**Background**

Makers of small parts load trays by hand at benches where people keep working. A builder of tray-loading cells needs a small six-axis collaborative robot arm, with its gripping tool, that stands on the bench among them.

**Goals**

- Payload 3 kg centred at the tool face, gripping tool included, at a reach of 500 mm from the first axis to the tool's axis.
- One full turn each way on the first five axes; the last turns without end.
- 180°/s on the first three axes, 360°/s on the wrist axes.
- Repeatability 0.1 mm.
- Grips parts 9 to 13 mm wide and measures the distance to the tray.
- Holds its load when the supply fails.
- Bears 250 N at the tool face, the highest force limit that users can set.

**Constraints**

- 2,000 arms a year.
- At most 13 kg without tool and mounting hardware; at most a 200 mm circle of bench.
- This cell's bench has four M8 threads on a 145 mm circle. Other customers' stands have four M6 threads and two 5 mm pins on a 110 mm circle.
- Tool face to ISO 9409-1-50-4-M6, with an eight-pin M8 socket giving 24 V at 0.6 A and signals.
- The control box gives 48 V, 4 A in the mean and 8 A for 2 s, and a serial bus, through one 7 mm cable into the side of the foot. Typical draw 100 W.
- No cables outside the arm between foot and tool face.
- IP54, indoors.
- The maker has CNC turning and milling, an assembly shop and a test bay. It buys castings, forgings, mouldings, sheet metal, extrusions, stampings, springs, circuit boards, drives and coatings from regular suppliers.

**Design reasoning**

## What 3 kg at full stretch asks

The links are 243.65 mm (shoulder to elbow) and 213.25 mm (elbow to wrist 1). The tool's axis lies 85.35 mm further on, so the arm stretches to 542 mm. At 500 mm from the first axis, with wrist 1 at shoulder height and the tool pointing down, the elbow is still bent by 57°, well clear of the stretched position where control is poor.

The tool face can stand √(85.35² + 81.9²) = 118 mm past wrist 1, so the longest lever is 575 mm. The payload alone asks 3 × 9.81 × 0.575 = 16.9 N m at the shoulder, 9.8 N m at the elbow (0.332 m) and 3.5 N m at wrist 1 (0.118 m). With the arm's own weight I estimate 36.6, 17.9 and 5.5 N m. These rest on estimated link masses.

## Three joint sizes, and what else was weighed

Each joint is a closed T: the output leaves one end of the barrel, a cap closes the other, and a side port takes the next piece. Barrels are 90 mm (base, shoulder), 75 mm (elbow) and 64 mm (three wrists).

| Choice | Taken | Alternative, and why it loses |
|---|---|---|
| Joint sizes | three | One size: wrists of about 2.0 instead of 0.8 kg bring 11 kg to 14.6 kg, over the limit |
| Reducer | strain wave, 101 to 1 | Planetary: 3 arcminutes of play are 0.47 mm at 542 mm, against 0.1 mm |
| Elbow | forearm beside the upper arm, through a bend | Both tubes in one plane: they meet when the elbow folds. Side by side their slim middles stay 32.8 mm apart |
| Wires across a joint | twist along a hollow axis | Slip rings throughout: a capsule that fits the axis bears 2 A, and the base link carries 4 A |
| Holding brake | pin between the arms of a friction-held star | Pin against a star fixed to the shaft: a pin that sets while the arm moves would hit the gear without a torque limit |

## Torque, from motor to joint

I take 70% efficiency in the gear and 0.03 N m lost in the seals. For the large joint: (0.58 − 0.03) × 101 × 0.7 = 39 N m.

| N m | Large | Medium | Small |
|---|---|---|---|
| Motor, continuous / peak | 0.58 / 0.80 | 0.34 / 0.43 | 0.13 / 0.19 |
| Gear, mean / peak / momentary | 39 / 54 / 110 | 27 / 37 / 71 | 8.9 / 11 / 25 |
| Joint, rated / peak | 39 / 54 | 21 / 28 | 7 / 11 |
| Weights ask (estimate) | 36.6 | 17.9 | 5.5 |
| Brake slips at | 59 | 30 | 12.6 |

At full speed the motors turn at 3,030 rpm (first three joints) and 6,060 rpm (wrists). One large joint at rated torque and full speed needs 0.58 × 317 rad/s = 184 W, or 3.8 A before losses. The controller must therefore plan all six drives within the box's 4 A.

A sealed crossed roller bearing, 83, 69 or 58 mm outside, carries each output.

## A brake that gives before the gear does

A steel star sits between two dry linings under a wave spring. In the large joint it slips at 0.4 × 70 N × 2 × 10.4 mm = 0.58 N m, which is 59 N m at the joint. The spring is squeezed by 3.7 mm, so thickness tolerance and wear change its force little: a thin, worn stack should still hold 51 N m. A solenoid holds the pin clear, and without power a spring pushes it between the star's four arms. If that hung on firmware, the arm could drop as the supply fades, so a comparator on each drive board must cut the solenoid below 41 V without it; the model doesn't show that circuit yet.

The price is slack. The star may turn by up to 90° first, which is 0.9° at the joint. From the shoulder alone that is 8.4 mm at the stretched tool, plus any slip.

## Tubes, bend and seams

The upper tube is 66 mm across with a 3 mm wall. With 250 N at full stretch its shoulder end would see 250 × 0.516 = 129 N m; over a section modulus of 8,950 mm³ that is 14.4 MPa. The forearm, 54 mm across, would see 12.1 MPa. 6061-T6 yields at about 240 MPa, so the plain walls have ample room; the screwed ends aren't worked out yet.

Pieces join by spigots and radial countersunk screws: ten M4 on the large size, eight M3 on the others. The shoulder's 54 N m loads each M4 with 54 / (10 × 0.041) = 132 N. A flat rubber ring covers the heads and closes the seam, with a PTFE ring behind it where the seam turns.

The foot fits the 110 mm pattern. A 164 mm adapter plate takes it to the bench's 145 mm circle.

## Materials and processes at 2,000 arms

| Pieces | Material | Process, and what it asks |
|---|---|---|
| Six housings | aluminium A380 | die cast, machined on the seats: 0.8° of draft or more on the cores, 0.5 mm of stock on the end faces |
| Elbow bend | aluminium A356 | gravity cast round a sand core, as the bore curves |
| Foot, tubes, adapter plate, tool flange | aluminium 6061-T6 | turned, milled or drilled, anodised |
| Output flanges | aluminium 7075-T6 | turned, drilled |
| Rear plates, cable tubes | aluminium 6061-T6 | turned; plates also milled |
| Motor shafts | steel C45 | turned, milled, ground on the seats; the maker has no grinder, so this needs a supplier |
| Brake star; washer; spring seat | steel C45; stainless 430; steel C45 | stamped; stamped; turned |
| Caps; guide bushes | PP; acetal | injection moulded |
| Flat rings, grommets; slide rings; cap gaskets | NBR; PTFE; foam | moulded; turned; die-cut |
| Boards | FR4 | reflow soldered |
| Tool plate, box; wedge, carrier; lid; fingers | 6061-T6; 6063-T6; 5052-H32; 7075-T6 | milled, sawn or laser-cut |

Gears, output bearings, frameless motors, solenoids, encoders, shaft seals, slip ring, gripper actuator and distance sensor are bought.

## Wires that turn with the joints

Supply and bus run from board to board through an 8.5 mm bore in each joint's cable tube. They are tied with the joint at zero, so they twist one turn each way. Only the last joint needs a slip ring. The motor encoder has 8,192 steps, or 0.004 mm at the stretched tool. A second encoder on the output tells which motor turn it is.

## The tool

A plate on the ISO face carries a junction box, the sensor under it and a wedge that leans the gripper by 40°. Each finger moves 3 mm, so the gap closes from 14 to 8 mm.

## Building and opening it

1. Bond the stator into the housing, then close shaft, rotor and brake with the rear plate.
2. Fit seal, gear, output bearing and output flange from the other end.
3. Add encoders, solenoid and board.
4. Join foot and base joint on the bench, mate their plugs through the open underside, and bolt them to the plate on a bead of sealant.
5. Add the other joints and links, screwing each seam and sliding its ring over.
6. Tie the wires, fit the caps, mount the tool and calibrate.

For service, three screws free a cap, and the board's plugs lie under it.

## Check against the brief

| Target | Verdict |
|---|---|
| 3 kg at 500 mm | To be tested; estimates leave 2.4 N m at the shoulder. A load centred beyond the tool face must be lighter |
| Reach 500 mm | Met: with the arm's plane 112 mm beside the first axis, √(542² + 112²) = 554 mm |
| Travel | Missed at the shoulder, the elbow and wrist 1. The shoulder's axis stands 164 mm above the bench and the elbow 244 mm from that axis, so the bench blocks a full turn. With the elbow folded past about 150°, the wrist meets the shoulder. In some poses the wrists also swing the gripper against the arm. Only the controller prevents all this. The other axes have no stop, and the last turns without end on its slip ring; how long that ring and the twisting wires last is to be tested. A taller foot wouldn't free the shoulder, as the elbow bend would then strike the foot: will the buyer take the turns that remain? |
| 180 and 360°/s | To be tested; not on all joints at full torque together |
| 0.1 mm repeatability | To be tested |
| Parts 9 to 13 mm, distance sensing | Parts met, fingers 8 to 14 mm. Distance not shown: a sensor is fitted, but its range and error must be specified and tried on the tray |
| Holds without supply | To be tested; sags by the star's slack first, 8.4 mm from the shoulder alone: does the buyer allow that, or must the star get more arms? |
| 250 N | Missed at full stretch: 250 × 0.575 = 144 N m at the shoulder, against a peak of 54 N m, so the joint gives way. Wrist 1 can do so with the arm drawn in too: 250 × 0.118 = 29.5 N m, against 11 N m. Joints about three times as strong would be heavy; may the highest force limit instead follow what the joints bear in each pose? Tubes would reach 14.4 MPa; seams and bearings to be tested |
| 13 kg | Met, 11 kg |
| 200 mm circle | Met, 164 mm |
| Bench, stand and tool patterns | Met: four M8 on 145 mm; four M6 and two 5 mm pins on 110 mm; four M6 on 50 mm, with a 31.5 mm recess and a 6 mm pin hole |
| 24 V, 0.6 A at the tool | To be tested; the eight-pin M8 socket is fitted, six pins for signals |
| 48 V, 4 A and 8 A; 100 W | To be tested; rests on the controller's planning. The one 7 mm cable enters the foot's side through a gland |
| No outside cables | Met up to the tool socket, 18 mm behind the tool face |
| IP54 | To be tested; no ring seals the foot on its plate, so a bead of sealant, not in the model yet, must close that gap, on the 3.7 mm of face between the foot's bay and its four bolt holes |
| 2,000 a year | The processes are usual for 4,000 large, 2,000 medium and 6,000 small housings; whether the maker's machine and assembly hours suffice needs a sum |

Weak spots, all open:

- Wrist 1 can swing the gripper against the elbow or the upper tube, and the elbow can fold gripper or wrist against the upper arm, which can pinch a finger. The finger gap of ISO 13854, 25 mm, is missed. Angle limits, checked apart from the motion controller, must keep it, at the cost of some of the joints' turn. Fixed limits on these two joints alone don't do it: in the pose drawn, wrist 2's axis stands 183 mm from the upper tube's, so 150 mm from its wall, and the tool reaches at least 82 + 84 = 166 mm from wrist 2's axis. Half a turn of wrist 2 then brings it against the upper arm. Which angles of elbow, wrist 1 and wrist 2 may go together has still to be worked out. The model below lacks these limits, and that holds up its release.
- The shoulder's wires have 117 mm of straight length, where a full turn needs about 121 mm; those of wrists 1 and 2 have 85 mm, where it needs about 91 mm. They rely on the free length in the port; its share of the twist must be calculated, or guide bushes and caps must grow by 4 and 6 mm.
- The output encoder's set screw bears on about 0.73 mm of tube wall and may dent it. It gets only 0.03 N m, with threadlocker; if the ring then slips, it must be bonded.
- The wave generator's press fit is only 0.01 mm, so its flat must carry the torque; the pressure there has to be checked before release.

design.py (build123d, millimetres) builds the pieces and their assembly, and ends with product, the parts list, where each made piece names the folder of its shop programs. Its other words: bodies: what moves as one, the first standing still; joins: how the copies of a body hold; joints: a tree, each at 0 in the pose drawn; couples: gears, screws, belts and cables; springs: their two ends; order: each copy with the way it comes from, and how far; show: about six seconds of the product at work; stands: false if it is held, hung or bolted down; mounted: what a wall, door or bench holds; part_of: the larger machine; carries: the load of its use; yearly: how many are made in a year; spec: the ratings, loads, sizes and flows of such a product; drives: what moves each axis; tools: tool points with their payload; unit: two parts of one bought reducer or screw; harnesses: wires and cables with their ends, holds and runs, cut to length. Part 1 of 3:

FILE: design.py
"""Six-axis collaborative arm: 3 kg payload, 500 mm reach, on its adapter plate and with its tray-loading tool."""

from dataclasses import dataclass
from functools import cache
from math import cos, radians, sin, sqrt, tan
from types import SimpleNamespace

from build123d import *


# ---------------------------------------------------------------- skeleton and pose
SHOULDER_HEIGHT = 151.9
UPPER_ARM = 243.65
FOREARM = 213.25
WRIST_OFFSET = 112.35  # axis 5 beside axis 1
TOOL_REACH = 81.9  # axis 5 to the tool face
BASE_ANGLE, SHOULDER_ANGLE, ELBOW_ANGLE, WRIST_1_ANGLE, WRIST_2_ANGLE, WRIST_3_ANGLE = 7, 0, 121, 59, 79, 2
RATIO = 101  # 200 and 202 teeth, flexspline held

# ---------------------------------------------------------------- common to all joint modules
GAP = 1  # between a socket's end and the next barrel
RING_T, RING_GRIP, RING_LIP = 0.75, 0.3, 0.2  # flat rubber ring: its seat stretches it, and its greased edge presses on the next barrel
SLIDE_T = 0.8  # PTFE slide ring
FIT, SPIGOT_FIT, SLIDING_FIT = 0.015, 0.04, 0.01  # on the radius of a bonded or centring seat, of a spigot, and of the floating bearing's seat
PIN_GRIP = 0.015  # a pressed pin's hole is reamed so much under size
DOWEL_SLOT_PLAY, DOWEL_SLOT_RUN = 0.02, 1  # of two pins, the second stands in a slot that is so much wider and longer
LEAD_IN = 0.4
STOCK = 0.5  # on the machined faces of a die casting
CORE_DRAFT = 1
SLEEVE_WALL, WEB, RIB, SLEEVE_SLOT = 2.6, 5, 5.6, 11  # inside a housing
BOSS_W, BOSS_DRAFT = 9, 0.8  # bosses of the cap screws at their feet
STATOR_LEDGE, SOCKET_LEDGE = 1.2, 1.3
SCREW_DEPTH = 3.8  # radial screws, from a socket's end
BEARING_BORE_R, BEARING_R, BEARING_W = 7.5, 12, 5  # bearing 6802-2RS
SHAFT_GRIP, SHAFT_THREAD = 0.005, 2.5  # journals and the wave generator's seat are ground to m5; the encoder ring's thread
JOURNAL_R = BEARING_BORE_R + SHAFT_GRIP
CAM_SEAT_R, CAM_FLAT, HUB_R, SHAFT_BORE_R = 8.1, 7.6, 8.5, 6
SEAL_BORE_R, SEAL_R, SEAL_W, SEAL_GRIP = 9, 13, 4, 0.1  # shaft seal 18 x 26 x 4
CAM_LEAD_IN, SEAL_LEAD_IN = (0.2, 0.6), (0.4, 1.5)  # on the radius, along; the seal's lip clears every square edge and first meets its 15 degree cone
TUBE_R, TUBE_BORE_R, TUBE_SEAT_R, TUBE_COLLAR_R, TUBE_COLLAR_T = 5.5, 4.25, 5, 7.5, 1.5
LINER_BORE_R, LINER_R, LINER_L, LINER_FLANGE_R, LINER_FLANGE_T, LINER_GRIP = 4, 4.5, 5, 6.5, 0.5, 0.02  # keeps the wires off the cable tube's mouth
Z_BEARING, Z_SPLINE, HAT_T = -1.5, 4, 2  # front bearing, circular spline, flexspline flange
SPLINE_PILOT, PILOT_WALL = 3, 2.5  # the output flange's rim round the circular spline
WAVE_HIGH, WAVE_FREE, WAVE_SHEET = 1.3, 2.6, 0.3  # 19 N a mm: 14 to 32 N over the tolerances of its gap
WASHER_T, WASHER_FLAT, LINING_T, CLUTCH_BORE_R, CLUTCH_R = 0.8, CAM_FLAT + 0.05, 0.5, 8.55, 12
CLUTCH_SPRING_R, CLUTCH_TURNS, CLUTCH_WAVES, CLUTCH_FREE, CLUTCH_FITTED = (8.7, 11.7), 3, 3.5, 5.3, 1.6  # crest-to-crest wave spring, solid at 1 or less
SPRING_SEAT_T, SPRING_SEAT_H, ABUTMENT_R = 0.7, 1.1, 8.9  # its seat, whose boss bears on the rear bearing's inner ring
STAR_T, STAR_ROOT_R, STAR_TIP_R, STAR_ARM, STAR_ARMS, STAR_BORE_R = 1.5, 12.5, 16.3, 5, 4, 8.575
PLATE_T, PLATE_SPIGOT, PLATE_BORE_R = 6, 1.5, 10.5  # rear plate
SKIRT, SKIRT_BORE_R, PIN_SLOT = 2, 13, 11  # the plate's spigot runs on past its bearing, slotted for the brake pin
STANDOFF, BOARD_T, OUTPUT_RING_T = 9, 1.6, 3.2
BUSH_R, BUSH_KEY_R = 6, 1  # the board's hole for the guide bush, which also passes a supply plug
BUSH_FLANGE_R, BUSH_FLANGE_T, BUSH_GRIP, BUSH_BARB, BUSH_RELIEF_R = 6.6, 1.2, 0.045, 0.38, 5.3  # its legs spring into a hole of 11.9 to 12.1 and stay clear of the tube
BUSH_LEGS, BUSH_LEG_ARC, BUSH_CATCH_ARC, BUSH_ROOT = 4, 38, 28, 5.5  # a catch stands between each two legs; it strains 4.6% going in, and the tube then locks it
BUSH_BODY_R, BUSH_JOURNAL_R, BUSH_JOURNAL_TOP, BUSH_BORE_R = 5.85, 5.025, 7.5, 4  # over the legs, where nothing presses on it, the tube runs with 0.08 of play
BUSH_TOP, LONG_BUSH_TOP = 11, 20  # the long one gives the large joints' thicker wires their length to twist
POST_W, POST_T, POST_H, POST_HEAD_W, POST_HEAD_T = 3, 1.5, 3, 6, 1.2  # a cable tie lies under each post's head
BRAKE_R, BRAKE_ANGLE, BRAKE_STROKE, SOLENOID_R, SOLENOID_H, SOLENOID_PILOT, BRAKE_SPRING = 19.5, 240, 2, 7, 18, 10, 3
EAR_R, EAR_ANGLE, EAR_W, EAR_T = 9.5, 5, 4.6, 1.5  # the solenoid's two screws turn its leads toward their socket
STEM_R, PIN_HEAD_R, ARMATURE_R, ARMATURE = 2.25, 4.9, 4, (6, 14)  # brake pin: the star passes its stem by 0.95, 0.65 at worst, and meets its head over 1.7
SLIP_RING_L, SLIP_RING_HEAD, SLIP_RING_DRUM, SLIP_RING_GRIP = 20, 2, 6, 0.08
LEAD_ANGLE = 120  # motor leads
READER_LEAD_X, READER_SCREWS = -21, ((-16, 7), (-16, -7))  # motor encoder
OUTPUT_READER_X = -8.8
NOTCH_R, WIRE_NOTCH_W, WIRE_NOTCH_R = 5, 15, 3.2  # round the cap bosses, and toward the port
GROMMET_W, GROMMET_LIP, GROMMET_OVER, GROMMET_GRIP, GROMMET_SLIT = 5, 0.8, 1.7, 0.1, 0.6  # in the notch toward the port
GROMMET_BORES = {"supply": (2.5, 1.8), "bus": (-2.5, 1.3)}  # y, diameter
CAP_ANGLES, PLATE_ANGLES, STANDOFF_ANGLES = (60, 180, 300), (30, 150, 270), (90, 210, 330)
CAP_WALL, BEAD_OUT, BEAD_HIGH, CAP_LEAN = 2, 1.2, 3.2, 6
POCKET_W, POCKET_BLEND, PLATE_THREAD, PAD_FACE = 6.4, 1, 7, 6
CAP_SHANK, CAP_HOLE, CAP_TIP, CAP_THREAD = 4, 4.2, 7, 8.5  # a cap screw's shoulder seats in the housing and takes the 0.4 N m
FOAM_T, FOAM_FITTED = 1.5, 1  # closed-cell cap gasket: squeezed by a third, it loads each screw's seat with 20 N
GASKET_T, GASKET_FITTED, GASKET_W, GASKET_HOLE = 1, 0.8, 3.1, 3.6  # the box's gasket is 50 Shore A, squeezed by a fifth
PITCH = {2: 0.4, 2.5: 0.45, 3: 0.5, 4: 0.7, 5: 0.8, 6: 1, 8: 1, 10: 1, 12: 1.5, 15: 0.5, 25: 1.5}
CLEAR = {2: 2.4, 2.5: 2.9, 3: 3.4, 4: 4.5, 6: 6.6, 8: 9}
COUNTERBORE = {2.5: 5, 3: 6, 4: 8, 6: 11, 8: 15}
SUNK_HEAD = {3: 5.6, 4: 7.5}  # DIN 965
SEAM_SCREW_L, TUBE_SCREW_L, SPIGOT_WALL = {3: 8, 4: 10}, {3: 6, 4: 10}, {3: 4.5, 4: 7}  # no tip reaches the wires in a tube
SUNK = 0.15  # a radial screw's head under the socket's face


@dataclass(eq=False)
class Module:
    """One size of joint. z runs from the barrel's output end to the cap, and the port looks along +x."""

    name: str
    r: float  # barrel
    h: float  # height of the port's axis
    port: float  # end of the port
    recess: float  # depth of a socket, and length of the seat of its flat ring
    blend: float  # between barrel and port
    rim: float  # height of the slanted rim on the axis
    slant: float
    top: float  # of the cap
    near_round: tuple  # the cap's shoulder at the port: across, high
    far_round: tuple  # and opposite
    cap_screw_r: float
    cap_screws: tuple  # lengths, near and far
    pockets: tuple  # depths of their seats
    spigot_r: float
    seam_screw: int
    seam_count: int
    gear_size: int
    spline_r: float
    spline_w: float
    roller_w: float
    track: tuple  # the row of crossed rollers: radius, distance from the bearing's front, half its diagonal
    gear_screw: float
    gear_count: int
    output_count: int
    gear_screw_len: int
    output_screw_len: int
    stator_r: float
    air_gap_r: float
    rotor_bore_r: float
    stack: float
    overhang: float
    slots: int
    board_r: float
    notch_x: float  # floor of the notch toward the port: a supply plug passes between it and the barrel
    clutch_t: float  # strip of the brake's wave spring
    clutch_n: int  # and its force as fitted
    motor_nm: tuple  # without end, peak
    nm_per_amp: float
    gear_nm: tuple  # the gear's limits: mean of a cycle, starts and stops, emergency stop
    rated: float  # of the joint: the lesser of motor and gear
    peak: float
    speed: float

    def __post_init__(self):
        self.amps = round(self.motor_nm[0] / self.nm_per_amp, 1)
        self.seat_r = self.r - RING_T
        self.bore_r = self.spigot_r + 0.5
        self.pitch_r = self.gear_size * 1.27
        self.gear_bolt_r = self.bore_r - self.gear_screw - 0.5
        self.output_bolt_r = self.spline_r - self.gear_screw
        self.lead_r = self.stator_r + 4.5
        self.standoff_r = self.board_r - 4
        self.collar_r = max(CLUTCH_R, self.rotor_bore_r + 2)
        self.bush_top = LONG_BUSH_TOP if self.name == "Large" else BUSH_TOP
        self.z_face = -GAP - self.recess
        self.z_roller = Z_SPLINE + self.spline_w
        self.z_hat = self.z_roller + self.roller_w
        self.z_seat = self.z_hat + HAT_T
        self.z_web = self.z_seat + WEB
        self.z_stack = self.z_web + 1 + self.overhang
        self.z_collar = self.z_stack + self.stack + 2
        self.z_leads = self.z_stack + self.stack + self.overhang
        self.z_star = self.z_leads + 2.6
        self.z_washer = self.z_star + STAR_T + LINING_T
        self.z_spring = self.z_washer + WASHER_T
        self.z_hub = self.z_spring + CLUTCH_FITTED
        self.z_plate = self.z_hub + SPRING_SEAT_H
        self.z_sleeve = self.z_plate + PLATE_SPIGOT
        self.z_deck = self.z_plate + PLATE_T
        self.z_ring = self.z_deck + 3.8
        self.z_board = self.z_deck + STANDOFF
        self.z_output_heads = self.z_roller + 5 - self.output_screw_len


# At 70% in the gear and 0.03 N m lost in the seals, the motors give the joints 39, 21.9 and 7 N m without end, and 54, 28 and 11 N m at peak.
# Between dry linings with a friction of 0.4 the brake stars slip at 0.58, 0.3 and 0.12 N m. At the joints that is 59, 30 and 12.6 N m, against 36.6, 17.9 and 5.5 from the stretched, loaded arm.
# The springs are squeezed by 3.7 mm, so a stack 0.3 thin with 0.2 of wear still holds 51, 26 and 10.9 N m. One 0.3 thick slips at 91, 47 and 19 with the gears' losses, under their limits.
LARGE = Module("Large", r=45, h=60, port=58.8, recess=9, blend=7, rim=90, slant=20, top=115, near_round=(7, 4), far_round=(18, 18), cap_screw_r=38, cap_screws=(25, 35), pockets=(5.5, 13),
               spigot_r=41, seam_screw=4, seam_count=10, gear_size=17, spline_r=30, spline_w=6.5, roller_w=18, track=(31, 9, 3.2), gear_screw=3, gear_count=12, output_count=16, gear_screw_len=25, output_screw_len=20,
               stator_r=30, air_gap_r=21.5, rotor_bore_r=16.5, stack=16, overhang=4.5, slots=18, board_r=39, notch_x=33.5, clutch_t=0.25, clutch_n=70, motor_nm=(0.58, 0.8), nm_per_amp=0.12, gear_nm=(39, 54, 110), rated=39, peak=54, speed=180)
MEDIUM = Module("Medium", r=37.5, h=48, port=51, recess=7.4, blend=7, rim=77, slant=17, top=101, near_round=(8, 7), far_round=(13, 11), cap_screw_r=31.5, cap_screws=(25, 35), pockets=(5.5, 9.5),
                spigot_r=34, seam_screw=3, seam_count=8, gear_size=17, spline_r=27.5, spline_w=6, roller_w=14, track=(26.3, 10.7, 2.7), gear_screw=2.5, gear_count=12, output_count=8, gear_screw_len=20, output_screw_len=20,
                stator_r=25, air_gap_r=17.5, rotor_bore_r=13, stack=10, overhang=4, slots=18, board_r=33, notch_x=25.5, clutch_t=0.2, clutch_n=36, motor_nm=(0.34, 0.43), nm_per_amp=0.11, gear_nm=(27, 37, 71), rated=21, peak=28, speed=180)
SMALL = Module("Small", r=32, h=42.5, port=41.85, recess=7, blend=6, rim=68.5, slant=13, top=85.5, near_round=(4.5, 3.5), far_round=(5.5, 9.5), cap_screw_r=27, cap_screws=(20, 25), pockets=(3.5, 9),
               spigot_r=28.5, seam_screw=3, seam_count=8, gear_size=11, spline_r=20.5, spline_w=5, roller_w=9, track=(21.5, 4.5, 2.1), gear_screw=2.5, gear_count=6, output_count=8, gear_screw_len=16, output_screw_len=16,
               stator_r=20, air_gap_r=12.75, rotor_bore_r=SEAL_BORE_R, stack=8, overhang=3.6, slots=12, board_r=28, notch_x=22.5, clutch_t=0.15, clutch_n=15, motor_nm=(0.13, 0.19), nm_per_amp=0.06, gear_nm=(8.9, 11, 25), rated=7, peak=11, speed=360)

# ---------------------------------------------------------------- foot, links and tool flange
ADAPTER_R, ADAPTER_T, ADAPTER_BOLT_R, ADAPTER_SEAT, ADAPTER_EDGE = 82, 12, 72.5, 4, 1
ADAPTER_PIN_R, ADAPTER_PIN_ANGLE = 77, 132  # hole for a pin in the table
TABLE_BOLT_L = 16
FOOT_H = SHOULDER_HEIGHT - LARGE.h - GAP
FOOT_R, FOOT_RIM_H, FOOT_CONE_H, FOOT_BOLT_R, FOOT_SEAT, FOOT_POCKET_R = 64, 17, 76, 55, 21, 8.5
FOOT_BORE_R, FOOT_PIN, FOOT_PIN_DEPTH = 38, 5, 6.3
GLAND_Z, GLAND_SEAT_R, GLAND_SEAT_D = 12, 60, 20  # cable entry at the back
HATCH_Z, HATCH_D, HATCH_THREAD, HATCH_SUNK = 51, 30, 25, 2.6  # plugged service hole in the side
EARTH_Y, EARTH_Z, EARTH_BAY_R, EARTH_THREAD = -42.5, 6, 48, 9  # screws of the earth core and of the screen, in the foot's underside
CLAMP_BORE, CLAMP_W, CLAMP_T, CLAMP_REACH = 2.4, 10, 1.2, 10  # P-clip of the base joint's leads, in the same bay
UPPER_TUBE_R, FOREARM_TUBE_R, TUBE_WALL = 33, 27, 3
BEND_PORT = 50
BEND_LEG = (LARGE.port + LARGE.h) + (SMALL.port + SMALL.h) + GAP - MEDIUM.h - WRIST_OFFSET
BEND_WALL, BEND_STOCK = 5, 2.2
UPPER_TUBE_L = UPPER_ARM - LARGE.port - MEDIUM.port
FOREARM_TUBE_L = FOREARM - BEND_PORT - SMALL.port
FLANGE_L = TOOL_REACH - SMALL.h - GAP
FLANGE_R, FLANGE_BOLT_R, FLANGE_PILOT_R, FLANGE_PILOT_DEPTH, FLANGE_PIN = 31.5, 25, 15.75, 6, 6  # ISO 9409-1-50-4-M6
FLANGE_RIM, FLANGE_SPOT, FLANGE_SPOT_DEPTH = 6.5, 9, 0.3  # behind its rim the flange steps up to the wrist's barrel; its threads are spot-faced
FLANGE_FLOOR, FLANGE_ROOM_R, FLANGE_THREAD, FLANGE_RELIEF_R = 12.5, 24, 8, 17.5
PAD_X, PAD_W, PAD_L, PAD_CORNER, TOOL_SOCKET_Z = 29, 15, 23, 3, 18
TOOL_PINS = {"AI2": "white", "AI3": "brown", "DI1": "green", "DI0": "yellow", "+24V": "grey", "DO1": "pink", "DO0": "blue", "GND": "red"}  # pins 1 to 8 of the M8 socket
TOOL_BOARD_R, TOOL_BOARD_SCREW_R, TOOL_BOARD_FLAT, TOOL_BOARD_SPACER, TOOL_BOARD_THREAD = 23.5, 20.2, 16, 3, 6.5

# ---------------------------------------------------------------- tool: z out of the tool face, y up
TOOL_W, TOOL_TOP, TOOL_LOW, TOOL_PLATE_T, TOOL_SEAT, BOX_SEAT = 60, 62, -9, 12, 5.8, 4.5
TOOL_SPIGOT, PIN_DEPTH, KNOCK_OUT = 3, 5, 3.3
SPARE_SINK = 6
BOX_L, BOX_H, BOX_WALL, BOX_END, BOX_FLOOR, BOX_CORNER = 72, 32, 5, 12, 4, 0.5
BOX_Z, BOX_Y = TOOL_PLATE_T + BOX_L / 2, TOOL_TOP - BOX_H
LID_T, LID_MARGIN, LID_CORNER, LID_SCREWS = 2.5, 1.5, 4.5, (44, 58)
BOX_SCREWS, BOX_PINS, SPARE_HOLES, SPARE_HOLE = ((14, 47), (-14, 47)), ((10, 33.5), (-10, 33.5)), (36, 15), (4.5, 4)
BOX_GLAND, BOX_SOCKET, SENSOR_SOCKET = (43, 41), (47, 61), (14, 57)  # y, z
TERMINAL_W, TERMINAL_H, TERMINAL_PITCH, TERMINAL_POLES = 12, 10, 3.5, 5
SENSOR_X, SENSOR_W, SENSOR_H, SENSOR_Z, SENSOR_L = -33, 44, 25, 48, 37
SENSOR_SCREWS = ((-14, 60), (2, 60))  # x, z
GRIPPER_DIP, GRIPPER_W, GRIPPER_H, GRIPPER_MOTOR_L, GRIPPER_L = 40, 28, 27, 55, 86
WEDGE_HEEL, WEDGE_FACE, WEDGE_BACK, WEDGE_SEAT, WEDGE_SCREWS = 21.5, 18, 12, 20, ((18.5, 1), (-18.5, 1))
CARRIER_T, CARRIER_L, CARRIER_SEAT = 8, 80, 4.5
HEEL_SCREWS, HEEL_PINS = ((-4.5, -6), (4.5, -6)), ((-10.5, -6), (10.5, -6))  # carrier to wedge: x, z
GRIPPER_SCREWS, GRIPPER_PINS = ((-8, 20), (8, 20), (-8, 45), (8, 45)), ((0, 20), (0, 45))  # carrier to gripper
WEDGE_PINS, DOWEL, DOWEL_L, DOWEL_HOLE, WEDGE_PLAY = ((-25, 6), (25, 6)), 3, 8, 4.5, 0.3  # wedge to plate: x, y; each dowel is pressed in by half
DIAMOND_HEAD, DIAMOND_LAND, DIAMOND_FLANK = 2.97, 0.8, 30  # the gripper's second pin is relieved toward the first, and takes up 0.05 either way in their distance
JAW_X, JAW_W, JAW_STROKE, JAW_OUT = 7, 6, 3, 21.5  # the fingers close from 14 to 8 mm
FINGER_T, FINGER_ROOT, FINGER_HEEL, FINGER_SCREWS = 4, 6, 5, 4.6
FINGER_L, FINGER_BAR, FINGER_TIP_W, FINGER_TIP = 20, (3, 7.5), 4, -3.5
FINGER_Z = GRIPPER_L + JAW_OUT - FINGER_ROOT / 2

UP, DOWN = (Align.CENTER, Align.CENTER, Align.MIN), (Align.CENTER, Align.CENTER, Align.MAX)
FLIP = Rot(180, 0, 0)


# ================================================================ shared features
def polar(radius, angle, z=0):
    return (radius * cos(radians(angle)), radius * sin(radians(angle)), z)


def circle_of(radius, count, start, z):
    return [Pos(polar(radius, start + k * 360 / count, z)) for k in range(count)]


def facing(point, way):
    return Location(Plane(origin=point, z_dir=way))


def figure(points, plane=Plane.XY):
    """A closed outline through (u, v) or (u, v, corner radius)."""
    with BuildSketch(plane) as sketch:
        with BuildLine():
            Polyline(*[p[:2] for p in points], close=True)
        make_face()
        for u, v, radius in (p for p in points if len(p) == 3):
            fillet(sketch.vertices().sort_by_distance((u, v, 0))[0], radius)
    return sketch.sketch


def turned(points, mode=Mode.ADD):
    revolve(figure(points, Plane.XZ), Axis.Z, mode=mode)


def ring(inner, outer, low, high, mode=Mode.ADD):
    turned([(inner, low), (outer, low), (outer, high), (inner, high)], mode)


def drilled(places, d, depth):
    with Locations(*places):
        Cylinder(d / 2, depth, align=DOWN, mode=Mode.SUBTRACT)


def tapped(places, d, depth):
    """Blind threads, drilled two pitches deeper."""
    drilled(places, d, depth)
    drilled(places, d - PITCH[d], depth + 2 * PITCH[d])


def reamed(places, d, depth):
    """Blind pin holes, drilled a little deeper."""
    drilled(places, d, depth)
    drilled(places, round(d - 0.2, 1), depth + 0.6)


def dowel_slot(place, d):
    with BuildSketch(Plane(place)) as slot:
        SlotCenterToCenter(DOWEL_SLOT_RUN, d + DOWEL_SLOT_PLAY)
    return slot.sketch


def hole_and_slot(places, d, depth):
    """For two pins in a row along x: the first locates in a reamed hole, and the second clocks in a slot."""
    reamed(places[:1], d, depth)
    extrude(dowel_slot(places[1], d), amount=-depth, mode=Mode.SUBTRACT)


def counterbored(seats, d, below, above):
    """Clearance holes under the seats of cap screws, and room for their heads."""
    drilled(seats, CLEAR[d], below)
    with Locations(*seats):
        Cylinder(COUNTERBORE[d] / 2, above, align=UP, mode=Mode.SUBTRACT)


def countersunk(heads, d, depth):
    with Locations(*[head * Pos(0, 0, 2 * SUNK) for head in heads]):
        CounterSinkHole(d / 2 + 0.1, SUNK_HEAD[d] / 2 + 2 * SUNK, depth + 4 * SUNK, 90)


def screw_depth(s):
    return SCREW_DEPTH + 1.1 * (s.seam_screw - 3)


def radial(s, radius, socket=Location()):
    """The ring of radial screws of a socket whose mouth lies on z = 0 and looks up."""
    return [socket * Rot(0, 0, (k + 0.5) * 360 / s.seam_count) * Pos(radius, 0, -screw_depth(s)) * Rot(0, 90, 0) for k in range(s.seam_count)]


def socket_bore(s):
    return [(s.spigot_r + LEAD_IN, 0), (s.spigot_r, -LEAD_IN), (s.spigot_r, -s.recess)]


def socket_seat(s):
    return [(s.seat_r, -s.recess), (s.seat_r, 0)]


def shifted(points, dz, way=1):
    return [(p[0], dz + way * p[1], *p[2:]) for p in points]


def cut_socket(s, socket):
    """Machines a socket on a cast end: face, bore, seat of the flat ring and radial screw holes."""
    with BuildPart(mode=Mode.PRIVATE) as cutter:
        turned([(0, 3), (0, -s.recess), *socket_bore(s)[::-1], *socket_seat(s)[::-1], (s.r + 3, -s.recess), (s.r + 3, 3)])
    add(socket * cutter.part, mode=Mode.SUBTRACT)
    countersunk(radial(s, s.seat_r - SUNK, socket), s.seam_screw, s.seat_r - s.spigot_r)


# ================================================================ housing
def port(s):
    return Location(Plane(origin=(s.port, 0, s.h), x_dir=(0, 0, 1), z_dir=(1, 0, 0)))


def rim_z(s, x):
    return s.rim + x * tan(radians(s.slant))


def rim_plane(s, lift=0):
    return Plane(Pos(0, 0, s.rim + lift) * Rot(0, -s.slant, 0))


def cap_holes(s):
    """The spot faces on which the cap screws' shoulders seat."""
    return [seat * Pos(0, 0, CAP_TIP - s.cap_screws[angle == 180]) for angle, seat in zip(CAP_ANGLES, cap_seats(s))]


def gear_holes(s, z):
    return [place * FLIP for place in circle_of(s.gear_bolt_r, s.gear_count, 15, z)]


def plate_holes(s, z):
    return [Pos(polar(s.lead_r, angle, z)) for angle in PLATE_ANGLES]


def tongues(radius, width, z, angles=CAP_ANGLES):
    """Round-ended strips that run outward from a circle."""
    with BuildSketch(Plane.XY.offset(z)) as sketch:
        with Locations(*[Rot(0, 0, angle) * Pos(radius + 6, 0) for angle in angles]):
            SlotCenterToCenter(12, width)
    return sketch.sketch


@cache
def housing_skin(s):
    with BuildPart() as skin:
        with Locations((0, 0, -STOCK)):
            Cylinder(s.r, s.top + 15, align=UP)
        with Locations(Location((0, 0, s.h), (0, 90, 0))):
            Cylinder(s.r - 0.3, s.port + STOCK, align=UP)
        fillet([edge for edge in skin.edges() if edge.geom_type not in (GeomType.CIRCLE, GeomType.LINE)], s.blend)
        split(bisect_by=rim_plane(s), keep=Keep.BOTTOM)
    return skin.part


@cache
def motor_room(s):
    """Cored from the cap's end: the stator's sleeve, the ribbed ring round it and the bosses of the cap screws"""
    lean, high, deck = tan(radians(CORE_DRAFT)), rim_z(s, s.r) + 1, s.z_sleeve - STOCK
    sleeve, ledge = s.stator_r + SLEEVE_WALL, s.stator_r - STATOR_LEDGE
    with BuildPart() as room:
        turned([(0, s.z_web), (ledge - 0.2, s.z_web, 0.8), (ledge, s.z_stack + STOCK), (s.stator_r - 0.35 - lean * (deck - s.z_stack), s.z_stack + STOCK), (s.stator_r - 0.35, deck), (sleeve, deck),
                (sleeve + lean * (deck - s.z_web), s.z_web, 0.8), (s.bore_r + 0.4 - lean * (high - s.z_web), s.z_web, 0.8), (s.bore_r + 0.4, high), (0, high)])
        with BuildSketch(Plane.XY.offset(deck)):
            with Locations(*[Rot(0, 0, angle) * Pos(s.stator_r + 9, 0) for angle in CAP_ANGLES + PLATE_ANGLES]):
                Rectangle(16, RIB)
        extrude(amount=s.z_web - deck - 1, taper=-CORE_DRAFT, mode=Mode.SUBTRACT)
        extrude(tongues(s.cap_screw_r, BOSS_W, s.z_web - 1), amount=high + 2 - s.z_web, taper=BOSS_DRAFT, mode=Mode.SUBTRACT)
        with Locations(*plate_holes(s, deck)):  # pads that are faced for the rear plate
            Cone(RIB / 2 - 0.05, RIB / 2 - 0.2, 2 * STOCK, align=UP, mode=Mode.SUBTRACT)
        with BuildSketch(Plane.XY.offset(s.z_stack + s.stack)):  # slots for the motor's leads and the brake pin
            with Locations(*[Rot(0, 0, angle) * Pos(s.stator_r + 1, 0) for angle in (LEAD_ANGLE, BRAKE_ANGLE)]):
                Rectangle(7, SLEEVE_SLOT)
        extrude(amount=16, taper=-2)
    return room.part


@cache
def gear_room(s):
    """Cored from the output end"""
    with BuildPart() as room:
        turned([(0, -2), (s.bore_r - 0.3, -2), (s.bore_r - 0.8, s.z_seat - STOCK, 1), (SEAL_R - 1.8, s.z_seat - STOCK), (SEAL_R - 2, s.z_web), (0, s.z_web)])
    return room.part


@cache
def port_room(s):
    """Cored from the port: a pocket down to the barrel, and a window for the wires"""
    with BuildPart() as room:
        with BuildSketch(Plane.YZ.offset(s.port + 2)):
            with Locations((0, s.h)):
                Circle(s.spigot_r - SOCKET_LEDGE + 0.2)
        extrude(amount=-s.port, taper=CORE_DRAFT)
        Cylinder(s.r - 0.2, s.top, rotation=(0, 0, 180), align=UP, mode=Mode.SUBTRACT)
        with BuildSketch(Plane.YZ.offset(s.r + 1)):
            with Locations((0, s.h - 8)):
                RectangleRounded(WIRE_NOTCH_W + 1, s.spigot_r + 5, 6, align=(Align.CENTER, Align.MIN))
        extrude(amount=-7, taper=3)
    return room.part


def make_housing(s):
    with BuildPart() as housing:
        add(housing_skin(s))
        for room in (motor_room, gear_room, port_room):
            add(room(s), mode=Mode.SUBTRACT)
        turned([(0, -1), (s.r + 1, -1), (s.r + 1, 0), (s.bore_r + LEAD_IN, 0), (s.bore_r, LEAD_IN), (s.bore_r, s.z_seat), (SEAL_R + LEAD_IN, s.z_seat), (SEAL_R, s.z_seat + LEAD_IN),
                (SEAL_R, s.z_seat + SEAL_W), (0, s.z_seat + SEAL_W)], Mode.SUBTRACT)  # seats of the gear and the shaft seal
        turned([(0, s.z_stack), (s.stator_r, s.z_stack), (s.stator_r, s.z_sleeve - STOCK - LEAD_IN), (s.stator_r + LEAD_IN + STOCK, s.z_sleeve), (0, s.z_sleeve)], Mode.SUBTRACT)  # stator's bore
        drilled(gear_holes(s, s.z_seat), s.gear_screw, WEB + 1)
        drilled(plate_holes(s, s.z_sleeve + 1), PAD_FACE, 1)
        tapped(plate_holes(s, s.z_sleeve), 3, PLATE_THREAD)
        drilled([place * Pos(0, 0, 7) for place in cap_holes(s)], CAP_HOLE, 7)
        tapped(cap_holes(s), 3, CAP_THREAD)
        cut_socket(s, port(s))
    return housing.part


# ================================================================ cap, gasket and rings
def cap_section(near, far, half):
    """An ellipse from (x, z) at the port's side to (x, z) opposite, its half width as given."""
    a, b = Vector(near[0], 0, near[1]), Vector(far[0], 0, far[1])
    plane = Plane(origin=(a + b) / 2, x_dir=a - b, z_dir=(a - b).cross(Vector(0, 1, 0)))
    return Face(Wire(Edge.make_ellipse((a - b).length / 2, min(half, (a - b).length / 2), plane)))


def rim_section(s, radius, lift):
    return cap_section((radius, rim_z(s, radius) + lift), (-radius, rim_z(s, -radius) + lift), radius)


def cap_dome(s, wall, lift):
    """The leaning wall and the rounded shoulder; with a wall thickness, the room under them."""
    radius, top, lean = s.r - wall, s.top - wall, tan(radians(CAP_LEAN))
    (near_w, near_h), (far_w, far_h) = [(w - wall, h - wall) for w, h in (s.near_round, s.far_round)]
    near = radius - lean * (top - near_h - rim_z(s, radius) - FOAM_FITTED - BEAD_HIGH) - 0.1
    far = radius - lean * (top - far_h - rim_z(s, -radius) - FOAM_FITTED - BEAD_HIGH)
    shoulder = []
    for turn in map(radians, range(0, 91, 15)):
        a, b = near - near_w * (1 - cos(turn)), far - far_w * (1 - cos(turn))
        shoulder.append(cap_section((a, top - near_h * (1 - sin(turn))), (-b, top - far_h * (1 - sin(turn))), (a + b) / 2))
    with BuildPart() as dome:
        loft([rim_section(s, radius, lift), shoulder[0]], ruled=True)
        loft(shoulder)
    return dome.part


def cap_seats(s):
    return [Pos(polar(s.cap_screw_r, angle, s.top - s.pockets[angle == 180])) for angle in CAP_ANGLES]


@cache
def cap_skin(s):
    bead = [(BEAD_OUT, 0), (BEAD_OUT - 0.05, 1), (BEAD_OUT - 0.2, 1.9), (BEAD_OUT - 0.55, 2.7), (0, BEAD_HIGH)]
    with BuildPart() as skin:
        loft([rim_section(s, s.r + out, FOAM_FITTED + up) for out, up in bead])
        add(cap_dome(s, 0, FOAM_FITTED + BEAD_HIGH))
        for angle, seat in zip(CAP_ANGLES, cap_seats(s)):
            extrude(tongues(s.cap_screw_r, POCKET_W, seat.position.Z, [angle]), amount=s.pockets[1] + 1, taper=-2, mode=Mode.SUBTRACT)
            near = [edge for edge in skin.edges() if edge.length < 40 and (edge @ 0.5 - seat.position).length < 16]
            fillet([edge for edge in near if (edge @ 0.5).Z > seat.position.Z + 0.1 and edge.geom_type != GeomType.BEZIER], POCKET_BLEND)
    return skin.part


@cache
def cap_room(s):
    """The hollow of a cap: under each screw a U-shaped wall stands on the gasket"""
    with BuildPart() as room:
        add(cap_dome(s, CAP_WALL, -0.5))
        for angle, seat in zip(CAP_ANGLES, cap_seats(s)):
            with BuildPart(mode=Mode.SUBTRACT):
                extrude(tongues(s.cap_screw_r, POCKET_W + 2.8, s.top, [angle]), amount=-45, taper=0.8)
                extrude(tongues(s.cap_screw_r, CAP_HOLE + 0.2, seat.position.Z - CAP_WALL, [angle]), amount=-45, taper=-0.8, mode=Mode.SUBTRACT)
    return room.part


def make_cap(s):
    with BuildPart() as cap:
        add(cap_skin(s))
        add(cap_room(s), mode=Mode.SUBTRACT)
        drilled(cap_seats(s), CAP_HOLE, CAP_WALL)
    return cap.part


def make_gasket(s):
    stretch, lean = 1 / cos(radians(s.slant)), FOAM_T / 2 * tan(radians(s.slant))
    screws = [Pos(x * stretch + lean, y) * Rot(0, 0, angle) for angle in CAP_ANGLES for x, y, _ in [polar(s.cap_screw_r, angle)]]
    with BuildPart() as gasket:
        with BuildSketch():
            Ellipse((s.r + 1) * stretch, s.r + 1)
            Ellipse((s.r - GASKET_W) * stretch, s.r - GASKET_W, mode=Mode.SUBTRACT)
            with Locations(*[screw * Pos(3, 0) for screw in screws]):
                SlotCenterToCenter(6, CAP_HOLE + 2 * GASKET_W)
            Ellipse(s.r * stretch, s.r, mode=Mode.INTERSECT)
            with Locations(*screws):
                Circle(CAP_HOLE / 2, mode=Mode.SUBTRACT)
        extrude(amount=FOAM_T)
    return gasket.part


def flat_ring_section(s):
    low, high = -s.recess, GAP + RING_LIP
    return [(s.seat_r - RING_GRIP, low), (s.r + 0.1, low, 0.4), (s.r + 0.1, high, 0.4), (s.seat_r - RING_GRIP, high)]


def make_flat_ring(s):
    with BuildPart() as band:
        turned(flat_ring_section(s))
    return band.part


def slide_ring_radii(s):
    return s.spigot_r + 0.1, s.seat_r - RING_GRIP - 0.05


def make_slide_ring(s):
    with BuildPart() as slide:
        ring(*slide_ring_radii(s), 0, SLIDE_T)
    return slide.part


# ================================================================ made pieces inside a module
def output_holes(s, z):
    return [place * FLIP for place in circle_of(s.output_bolt_r, s.output_count, 0, z)]


def output_flange_lines(s):
    """Outside from the front, bores from the back, and the front's counterbore."""
    r, back, floor, relief = s.spigot_r - SPIGOT_FIT, Z_SPLINE + 1, Z_BEARING - WAVE_HIGH, s.pitch_r + 1
    rim, seat = Z_SPLINE + SPLINE_PILOT, BEARING_R + SLIDING_FIT
    outside = [(r - LEAD_IN, s.z_face), (r, s.z_face + LEAD_IN), (r, back - LEAD_IN), (r - LEAD_IN, back), (s.spline_r + PILOT_WALL, back), (s.spline_r + PILOT_WALL, rim)]
    bores = [(s.spline_r + 0.3, rim), (s.spline_r, rim - 0.3), (s.spline_r, Z_SPLINE), (relief, Z_SPLINE), (relief, Z_SPLINE - 1), (seat + LEAD_IN, Z_SPLINE - 1),
             (seat, Z_SPLINE - 1 - LEAD_IN), (seat, floor), (TUBE_R, floor)]
    front = [(TUBE_R, s.z_face + TUBE_COLLAR_T + 0.3), (TUBE_R + 0.3, s.z_face + TUBE_COLLAR_T), (TUBE_COLLAR_R + 0.5, s.z_face + TUBE_COLLAR_T), (TUBE_COLLAR_R + 0.5, s.z_face)]
    return outside, bores, front


def make_output_flange(s):
    with BuildPart() as flange:
        turned(sum(output_flange_lines(s), []))
        counterbored(output_holes(s, s.z_output_heads), s.gear_screw, 12, 8)
        tapped(radial(s, s.spigot_r, Pos(0, 0, -GAP)), s.seam_screw, s.seam_screw + 4)
    return flange.part


def lead_in(radius, z, size):
    return [(radius - size[0], z), (radius, z + size[1])]


def motor_shaft_lines(s):
    """From each end up to the collar."""
    hub, land, seat, cam = HUB_R - FIT, SEAL_BORE_R - FIT, s.rotor_bore_r - FIT, CAM_SEAT_R + SHAFT_GRIP
    start, shoulder, rotor, end = Z_BEARING + BEARING_W, s.z_roller + 1, s.z_stack - 2, s.z_deck + 3
    front = [(JOURNAL_R - 0.3, Z_BEARING), (JOURNAL_R, Z_BEARING + 0.3), (JOURNAL_R, start), *lead_in(cam, start, CAM_LEAD_IN), (cam, shoulder), *lead_in(land, shoulder, SEAL_LEAD_IN)]
    front += [(land, rotor), (seat - LEAD_IN, rotor), (seat, rotor + LEAD_IN)] * (seat > land) + [(seat, s.z_collar), (s.collar_r, s.z_collar)]
    rear = [(JOURNAL_R - 0.3, end), (JOURNAL_R, end - 0.3), (JOURNAL_R, s.z_hub), (hub - 0.3, s.z_hub), (hub, s.z_hub - 0.3), (hub, s.z_star - LINING_T), (CLUTCH_R, s.z_star - LINING_T)]
    rear += [(CLUTCH_R, s.z_collar + 2), (s.collar_r, s.z_collar + 2)] * (s.collar_r > CLUTCH_R)
    return front, rear


def make_motor_shaft(s):
    front, rear = motor_shaft_lines(s)
    with BuildPart() as shaft:
        turned([(SHAFT_BORE_R, Z_BEARING), *front, *rear[::-1], (SHAFT_BORE_R, rear[0][1])])
        with Locations((CAM_FLAT, 0, s.z_roller + 1)):  # drives the wave generator
            Box(2, 10, s.z_roller, align=(Align.MIN, Align.CENTER, Align.MAX), mode=Mode.SUBTRACT)
        with Locations((CAM_FLAT, 0, s.z_star + STAR_T)):  # and the brake's washer
            Box(2, 10, BEARING_W, align=(Align.MIN, Align.CENTER, Align.MIN), mode=Mode.SUBTRACT)
    return shaft.part


def cable_tube_lines(s):
    r, seat, end = TUBE_R - FIT, TUBE_SEAT_R - FIT, s.z_board + BUSH_JOURNAL_TOP - 0.4
    outside = [(seat - 0.2, end), (seat, end - 0.2), (seat, s.z_ring), (r, s.z_ring), (r, s.z_face + TUBE_COLLAR_T), (TUBE_COLLAR_R, s.z_face + TUBE_COLLAR_T), (TUBE_COLLAR_R, s.z_face)]
    bore = [(LINER_R + 0.3, s.z_face), (LINER_R, s.z_face + 0.5), (LINER_R, s.z_face + LINER_L + 0.3), (TUBE_BORE_R, s.z_face + LINER_L + 1), (TUBE_BORE_R, end - 0.5), (TUBE_BORE_R + 0.3, end)]
    return outside, bore


def make_cable_tube(s):
    with BuildPart() as tube:
        turned(sum(cable_tube_lines(s), []))
    return tube.part


def guide_bush(top, journal_r=BUSH_JOURNAL_R):
    """Snaps into the board from below. It carries the cable tube's free end, centres the board and its reader on it, and leads the wires over a round edge to their ties."""
    r, barb, low = BUSH_R + BUSH_GRIP, BUSH_R + BUSH_BARB, -BUSH_FLANGE_T
    root = [(BUSH_BODY_R, BUSH_ROOT), (BUSH_JOURNAL_R + 0.05, BUSH_ROOT)]
    leg = [(BUSH_RELIEF_R + 0.3, low), (BUSH_FLANGE_R, low), (BUSH_FLANGE_R, 0), (r, 0), (r, BOARD_T), *root, (BUSH_RELIEF_R, low + 0.5)]
    catch = [(BUSH_RELIEF_R - 0.05, BOARD_T / 2), (r, BOARD_T / 2), (r, BOARD_T), (barb, BOARD_T + 0.15), (barb, BOARD_T + 0.35), (BUSH_R - 0.05, BOARD_T + 1.6), *root]
    with BuildPart() as bush:
        turned([(journal_r, BUSH_ROOT), (BUSH_BODY_R, BUSH_ROOT), (BUSH_BODY_R, top), (BUSH_BORE_R, top, 0.6), (BUSH_BORE_R, top - 1),
                (BUSH_BORE_R + 0.02 * (top - BUSH_TOP), BUSH_JOURNAL_TOP, 0.3), (journal_r, BUSH_JOURNAL_TOP)])
        for k, (section, arc) in enumerate([(leg, BUSH_LEG_ARC), (catch, BUSH_CATCH_ARC)] * BUSH_LEGS):
            revolve(figure(section, Plane.XZ.rotated((0, 0, k * 180 / BUSH_LEGS - arc / 2))), Axis.Z, arc)
        key, tip = BUSH_KEY_R - 0.1, BUSH_R + 1.25
        extrude(figure([(BUSH_BODY_R, -key), (tip, -key, 0.8), (tip, key, 0.8), (BUSH_BODY_R, key)], Plane.XY.offset(low)), amount=BUSH_FLANGE_T + BOARD_T - 0.2, dir=(0, 0, 1))
        for width, thick, z, high in ((POST_W, POST_T, top - 1, POST_H + 1 + POST_HEAD_T), (POST_HEAD_W, 1, top + POST_H, POST_HEAD_T)):
            with BuildSketch(Plane.XY.offset(z)):
                with GridLocations(0, 2 * BUSH_BORE_R + thick + 0.2, 1, 2):
                    RectangleRounded(width, thick, 0.4)
            extrude(amount=high)
    return bush.part


def make_guide_bush():
    return guide_bush(BUSH_TOP)


def make_long_guide_bush():
    return guide_bush(LONG_BUSH_TOP)


def make_wire_grommet():
    with BuildPart() as grommet:
        for out, z, high in ((GROMMET_LIP, -GROMMET_OVER, GROMMET_OVER), (GROMMET_GRIP, 0, BOARD_T), (GROMMET_LIP, BOARD_T, GROMMET_OVER)):
            half, corner = WIRE_NOTCH_W / 2 + out, WIRE_NOTCH_R + out
            extrude(figure([(GROMMET_W, -half), (GROMMET_W, half), (-out, half, corner), (-out, -half, corner)], Plane.XY.offset(z)), amount=high)
        with BuildSketch(Plane.XY.offset(-GROMMET_OVER)):
            for y, bore in GROMMET_BORES.values():
                with Locations((GROMMET_W / 2, y)):
                    Circle(bore / 2)
                    Rectangle(GROMMET_W, GROMMET_SLIT, align=(Align.MAX, Align.CENTER))
        extrude(amount=BOARD_T + 2 * GROMMET_OVER, mode=Mode.SUBTRACT)
    return grommet.part


def standoff_places(s, z):
    return [Pos(polar(s.standoff_r, angle, z)) for angle in STANDOFF_ANGLES]


def edge_notches(s, z):
    """Room for the cap bosses, and for the wires that come up from the port and from the motor."""
    with BuildSketch(Plane.XY.offset(z)) as notches:
        add(tongues(s.cap_screw_r, 2 * NOTCH_R, 0))
        add(tongues(s.lead_r + 1.5, 2 * NOTCH_R, 0, [LEAD_ANGLE]))
        with Locations((s.notch_x, 0)):
            RectangleRounded(12, WIRE_NOTCH_W, WIRE_NOTCH_R, align=(Align.MIN, Align.CENTER))
    return notches.sketch


def rear_plate_lines(s):
    r = s.stator_r - FIT
    outside = [(r - LEAD_IN, -SKIRT), (r, LEAD_IN - SKIRT), (r, PLATE_SPIGOT), (s.board_r, PLATE_SPIGOT), (s.board_r, PLATE_T)]
    bore = [(SKIRT_BORE_R, -SKIRT), (SKIRT_BORE_R, 0), (BEARING_R + LEAD_IN, 0), (BEARING_R + FIT, LEAD_IN), (BEARING_R + FIT, BEARING_W), (PLATE_BORE_R, BEARING_W), (PLATE_BORE_R, PLATE_T)]
    return outside, bore


def solenoid_screws(z):
    return [Pos(polar(BRAKE_R, BRAKE_ANGLE)) * ear for ear in circle_of(EAR_R, 2, EAR_ANGLE, z)]


def make_rear_plate(s):
    outside, bore = rear_plate_lines(s)
    with BuildPart() as plate:
        turned(outside + bore[::-1])
        extrude(edge_notches(s, -SKIRT), amount=SKIRT + PLATE_T, mode=Mode.SUBTRACT)
        drilled(plate_holes(s, PLATE_T), CLEAR[3], PLATE_T)
        drilled(standoff_places(s, PLATE_T), 2.5, PLATE_T)
        drilled([Pos(x, y, PLATE_T) for x, y in READER_SCREWS] + solenoid_screws(PLATE_T), 2, SKIRT + PLATE_T)
        drilled([Pos(polar(BRAKE_R, BRAKE_ANGLE, PLATE_T))], SOLENOID_PILOT, PLATE_T)
        extrude(tongues(BRAKE_R, PIN_SLOT, -SKIRT, [BRAKE_ANGLE]), amount=SKIRT + PLATE_SPIGOT, mode=Mode.SUBTRACT)
    return plate.part

def star_outline():
    half, root = STAR_ARM / 2, (STAR_ROOT_R**2 - (STAR_ARM / 2) ** 2) ** 0.5
    arm = [(root, -half, 1), (STAR_TIP_R - 0.1, -half, 0.8), (STAR_TIP_R - 0.1, half, 0.8), (root, half, 1), (*polar(STAR_ROOT_R + 4.2, 180 / STAR_ARMS)[:2], 9)]
    turns = [radians(k * 360 / STAR_ARMS) for k in range(STAR_ARMS)]
    return [(x * cos(a) - y * sin(a), x * sin(a) + y * cos(a), radius) for a in turns for x, y, radius in arm]


def make_brake_star():
    with BuildPart() as star:
        extrude(figure(star_outline()), amount=STAR_T, dir=(0, 0, 1))
        Hole(STAR_BORE_R)
    return star.part


def make_brake_washer():
    with BuildPart() as washer:
        with BuildSketch() as hole:
            Circle(CLUTCH_BORE_R)
            split(bisect_by=Plane.YZ.offset(WASHER_FLAT), keep=Keep.BOTTOM)
        Cylinder(CLUTCH_R, WASHER_T, align=UP)
        extrude(hole.sketch, amount=WASHER_T, mode=Mode.SUBTRACT)
    return washer.part


def spring_seat_lines():
    """Outside and bore, from the bearing's side."""
    bore = JOURNAL_R + FIT
    return [(ABUTMENT_R, SPRING_SEAT_H), (ABUTMENT_R, SPRING_SEAT_T), (CLUTCH_R, SPRING_SEAT_T), (CLUTCH_R, 0)], [(bore, SPRING_SEAT_H), (bore, 0)]


def make_spring_seat():
    """Clamped between the shaft's hub and the rear bearing, it squeezes the brake's spring."""
    outside, bore = spring_seat_lines()
    with BuildPart() as seat:
        turned(outside + bore[::-1])
    return seat.part


def make_drive_board(s):
    with BuildPart() as board:
        with BuildSketch():
            Circle(s.board_r)
            Circle(BUSH_R, mode=Mode.SUBTRACT)
            with Locations((BUSH_R - 0.6, 0)):  # for the bush's key
                SlotCenterToCenter(2, 2 * BUSH_KEY_R, mode=Mode.SUBTRACT)
            add(edge_notches(s, 0), mode=Mode.SUBTRACT)
            if s is SMALL:
                add(tongues(BRAKE_R, 2 * SOLENOID_R + 1, 0, [BRAKE_ANGLE]), mode=Mode.SUBTRACT)
            else:
                with Locations(polar(BRAKE_R, BRAKE_ANGLE)):
                    Circle(SOLENOID_R + 0.5, mode=Mode.SUBTRACT)
            with Locations((READER_LEAD_X + 2.2, 0)):  # the encoder's lead comes up here
                RectangleRounded(8 if s is SMALL else 4.4, 7.5, 1, align=(Align.MAX, Align.CENTER), mode=Mode.SUBTRACT)
        extrude(amount=BOARD_T)
        drilled(standoff_places(s, BOARD_T), 2.7, BOARD_T)
    return board.part


# ================================================================ foot, tubes, bend and tool flange
def adapter_line():
    return [(ADAPTER_R - ADAPTER_EDGE, ADAPTER_T), (ADAPTER_R, ADAPTER_T - ADAPTER_EDGE), (ADAPTER_R, 0)]


def adapter_bolts():
    return circle_of(ADAPTER_BOLT_R, 4, 0, ADAPTER_SEAT)


def make_adapter_plate():
    with BuildPart() as plate:
        turned([(0, ADAPTER_T), *adapter_line(), (0, 0)])
        counterbored(adapter_bolts(), 8, ADAPTER_SEAT, ADAPTER_T)
        drilled(circle_of(FOOT_BOLT_R, 4, 45, ADAPTER_T), 6, ADAPTER_T)
        drilled([Pos(polar(ADAPTER_PIN_R, ADAPTER_PIN_ANGLE, ADAPTER_T))], FOOT_PIN, ADAPTER_T)
        drilled(circle_of(FOOT_BOLT_R, 2, 0, ADAPTER_T), FOOT_PIN - PIN_GRIP, FOOT_PIN_DEPTH)  # blind on both sides, so that a loosened pin stays in
    return plate.part


def foot_lines():
    """Outside and bore from the top, and the bay in the underside."""
    outside = [*shifted(socket_seat(LARGE)[::-1], FOOT_H), (LARGE.r, FOOT_H - LARGE.recess), (LARGE.r, FOOT_CONE_H, 12), (FOOT_R, FOOT_RIM_H, 12), (FOOT_R, 0.5), (FOOT_R - 0.5, 0)]
    bore = [*shifted(socket_bore(LARGE), FOOT_H), (FOOT_BORE_R, FOOT_H - LARGE.recess)]
    bay = [(FOOT_BORE_R, EARTH_Z + 1), (FOOT_BORE_R + 1, EARTH_Z), (EARTH_BAY_R, EARTH_Z), (EARTH_BAY_R, 0)]
    return outside, bore, bay


GLAND_PLACE = facing((0, GLAND_SEAT_R, GLAND_Z), (0, 1, 0))
FOOT_SLOPE = (FOOT_R - LARGE.r) / (FOOT_CONE_H - FOOT_RIM_H)
HATCH_PLACE = facing((FOOT_SLOPE * (HATCH_Z - FOOT_RIM_H) - FOOT_R, 0, HATCH_Z), (-1, 0, FOOT_SLOPE)) * Pos(0, 0, -HATCH_SUNK)
EARTH_PLACE = Pos(0, EARTH_Y, EARTH_Z) * FLIP
CLAMP_PLACE = Pos(EARTH_Y, 0, EARTH_Z) * FLIP
SCREEN_PLACE = Pos(-EARTH_Y, 0, EARTH_Z) * FLIP


def foot_pockets():
    corner = polar(FOOT_BOLT_R, 45)[0] - FOOT_POCKET_R
    with BuildSketch(Plane.XY.offset(FOOT_SEAT)) as pockets:
        with GridLocations(2 * corner + 50, 2 * corner + 50, 2, 2):
            RectangleRounded(50, 50, FOOT_POCKET_R)
    return pockets.sketch


def make_foot():
    outside, bore, bay = foot_lines()
    with BuildPart() as foot:
        turned(outside[::-1] + bore + bay)
        extrude(foot_pockets(), amount=FOOT_H, mode=Mode.SUBTRACT)
        drilled(circle_of(FOOT_BOLT_R, 4, 45, FOOT_SEAT), CLEAR[6], FOOT_SEAT)
        hole_and_slot([place * FLIP for place in circle_of(FOOT_BOLT_R, 2, 0, 0)], FOOT_PIN, FOOT_PIN_DEPTH)
        countersunk(radial(LARGE, LARGE.seat_r - SUNK, Pos(0, 0, FOOT_H)), LARGE.seam_screw, 3.5)
        drilled([GLAND_PLACE * Pos(0, 0, 5)], GLAND_SEAT_D, 5)
        drilled([GLAND_PLACE], 12, 10)
        drilled([GLAND_PLACE], 12 - PITCH[12], GLAND_SEAT_R - FOOT_BORE_R + 2)
        drilled([HATCH_PLACE * Pos(0, 0, 5)], HATCH_D + 1, 5)
        drilled([HATCH_PLACE], HATCH_THREAD, 9)
        drilled([HATCH_PLACE], HATCH_THREAD - PITCH[HATCH_THREAD], 22)
        tapped([EARTH_PLACE, CLAMP_PLACE, SCREEN_PLACE], 4, EARTH_THREAD)
    return foot.part


def tube_lines(first, second, radius, length):
    """A link tube between two sockets: its outside and its bore, both from the first end."""

    def flare(s):
        r, rise = s.spigot_r - SPIGOT_FIT, s.r - radius
        return [(r - LEAD_IN, -s.recess + 0.2), (r, -s.recess + 0.2 + LEAD_IN), (r, 0), (s.seat_r, 0), (s.seat_r, GAP), (s.r, GAP), (s.r, 3.5, 3), (radius, 4.5 + 1.1 * rise, 8)]

    def mouth(s):
        r = s.spigot_r - SPIGOT_WALL[s.seam_screw]
        wall = [(r, 4), (radius - TUBE_WALL, 4 + 1.3 * abs(r - radius + TUBE_WALL))] * (r > radius - TUBE_WALL)
        return [(max(r, radius - TUBE_WALL) + 0.5, -s.recess + 0.2), (max(r, radius - TUBE_WALL), -s.recess + 0.7), *wall]

    return flare(first) + shifted(flare(second), length, -1)[::-1], mouth(first) + shifted(mouth(second), length, -1)[::-1]


def tube_holes(first, second, length):
    return [(first, radial(first, first.spigot_r)), (second, radial(second, second.spigot_r, Pos(0, 0, length) * FLIP))]


def link_tube(first, second, radius, length):
    outside, bore = tube_lines(first, second, radius, length)
    with BuildPart() as tube:
        turned(outside + bore[::-1])
        for s, places in tube_holes(first, second, length):
            drilled(places, s.seam_screw, 8)
    return tube.part


UPPER_TUBE = (LARGE, MEDIUM, UPPER_TUBE_R, UPPER_TUBE_L)
FOREARM_TUBE = (SMALL, SMALL, FOREARM_TUBE_R, FOREARM_TUBE_L)


def make_upper_arm_tube():
    return link_tube(*UPPER_TUBE)


def make_forearm_tube():
    return link_tube(*FOREARM_TUBE)


BEND_OUTLET = Location(Plane(origin=(BEND_PORT, 0, -BEND_LEG), x_dir=(0, 0, -1), z_dir=(1, 0, 0)))


def bend_body(wall, past):
    """The elbow bend, narrowing from the medium to the small size, with straight ends that run past its sockets."""
    x, z = BEND_PORT - SMALL.recess - 1, -MEDIUM.recess - 1
    sections = []
    for turn in map(radians, range(0, 91, 10)):
        inner, outer = [Vector(x + (side * MEDIUM.r - x) * cos(turn), 0, z + (side * SMALL.r - BEND_LEG - z) * sin(turn)) for side in (1, -1)]
        plane = Plane(origin=(inner + outer) / 2, x_dir=inner - outer, z_dir=(outer - inner).cross(Vector(0, 1, 0)))
        sections.append(Face(Wire.make_circle((inner - outer).length / 2 - wall, plane)))
    with BuildPart() as body:
        loft(sections)
        extrude(sections[0], amount=past - z, dir=(0, 0, 1))
        extrude(sections[-1], amount=BEND_PORT + past - x, dir=(1, 0, 0))
    return body.part


def make_elbow_bend():
    with BuildPart() as bend:
        add(bend_body(0, BEND_STOCK))
        add(bend_body(BEND_WALL, BEND_STOCK + 1), mode=Mode.SUBTRACT)
        cut_socket(MEDIUM, Location())
        cut_socket(SMALL, BEND_OUTLET)
    return bend.part


def tool_flange_lines():
    """z runs from the tool face to the socket: outside and room from the socket's end, and the centring recess."""
    outside = [*shifted(socket_seat(SMALL)[::-1], FLANGE_L), (SMALL.r, FLANGE_L - SMALL.recess), (SMALL.r, FLANGE_RIM + 0.5), (FLANGE_R, FLANGE_RIM), (FLANGE_R, 0.8), (FLANGE_R - 0.8, 0)]
    room = [*shifted(socket_bore(SMALL), FLANGE_L), (FLANGE_ROOM_R, FLANGE_L - SMALL.recess), (FLANGE_ROOM_R, FLANGE_FLOOR), (FLANGE_RELIEF_R, FLANGE_FLOOR), (FLANGE_RELIEF_R, FLANGE_FLOOR - 2.5), (0, FLANGE_FLOOR - 2.5)]
    pilot = [(0, FLANGE_PILOT_DEPTH), (FLANGE_PILOT_R, FLANGE_PILOT_DEPTH), (FLANGE_PILOT_R, LEAD_IN), (FLANGE_PILOT_R + LEAD_IN, 0)]
    return outside, room, pilot


TOOL_SOCKET_PLACE = facing((-PAD_X, 0, TOOL_SOCKET_Z), (-1, 0, 0))


def socket_pad():
    with BuildSketch(Plane(TOOL_SOCKET_PLACE.position, x_dir=(0, 0, 1), z_dir=(-1, 0, 0))) as pad:
        RectangleRounded(PAD_W, PAD_L, PAD_CORNER)
    return pad.sketch


def tool_board_holes(z):
    return circle_of(TOOL_BOARD_SCREW_R, 2, 90, z)


def tool_threads(z=0):
    return [place * FLIP for place in circle_of(FLANGE_BOLT_R, 4, 45, z)]


def make_tool_flange():
    outside, room, pilot = tool_flange_lines()
    with BuildPart() as flange:
        turned(outside[::-1] + room + pilot)
        tapped(tool_threads(), 6, FLANGE_THREAD)
        drilled(tool_threads(), FLANGE_SPOT, FLANGE_SPOT_DEPTH)
        drilled([Pos(-FLANGE_BOLT_R, 0, 0) * FLIP], FLANGE_PIN, FLANGE_PILOT_DEPTH)
        extrude(socket_pad(), amount=5, mode=Mode.SUBTRACT)
        drilled([TOOL_SOCKET_PLACE], 8, 7)
        tapped(tool_board_holes(FLANGE_FLOOR), 2.5, TOOL_BOARD_THREAD)
        countersunk(radial(SMALL, SMALL.seat_r - SUNK, Pos(0, 0, FLANGE_L)), SMALL.seam_screw, 3)
    return flange.part
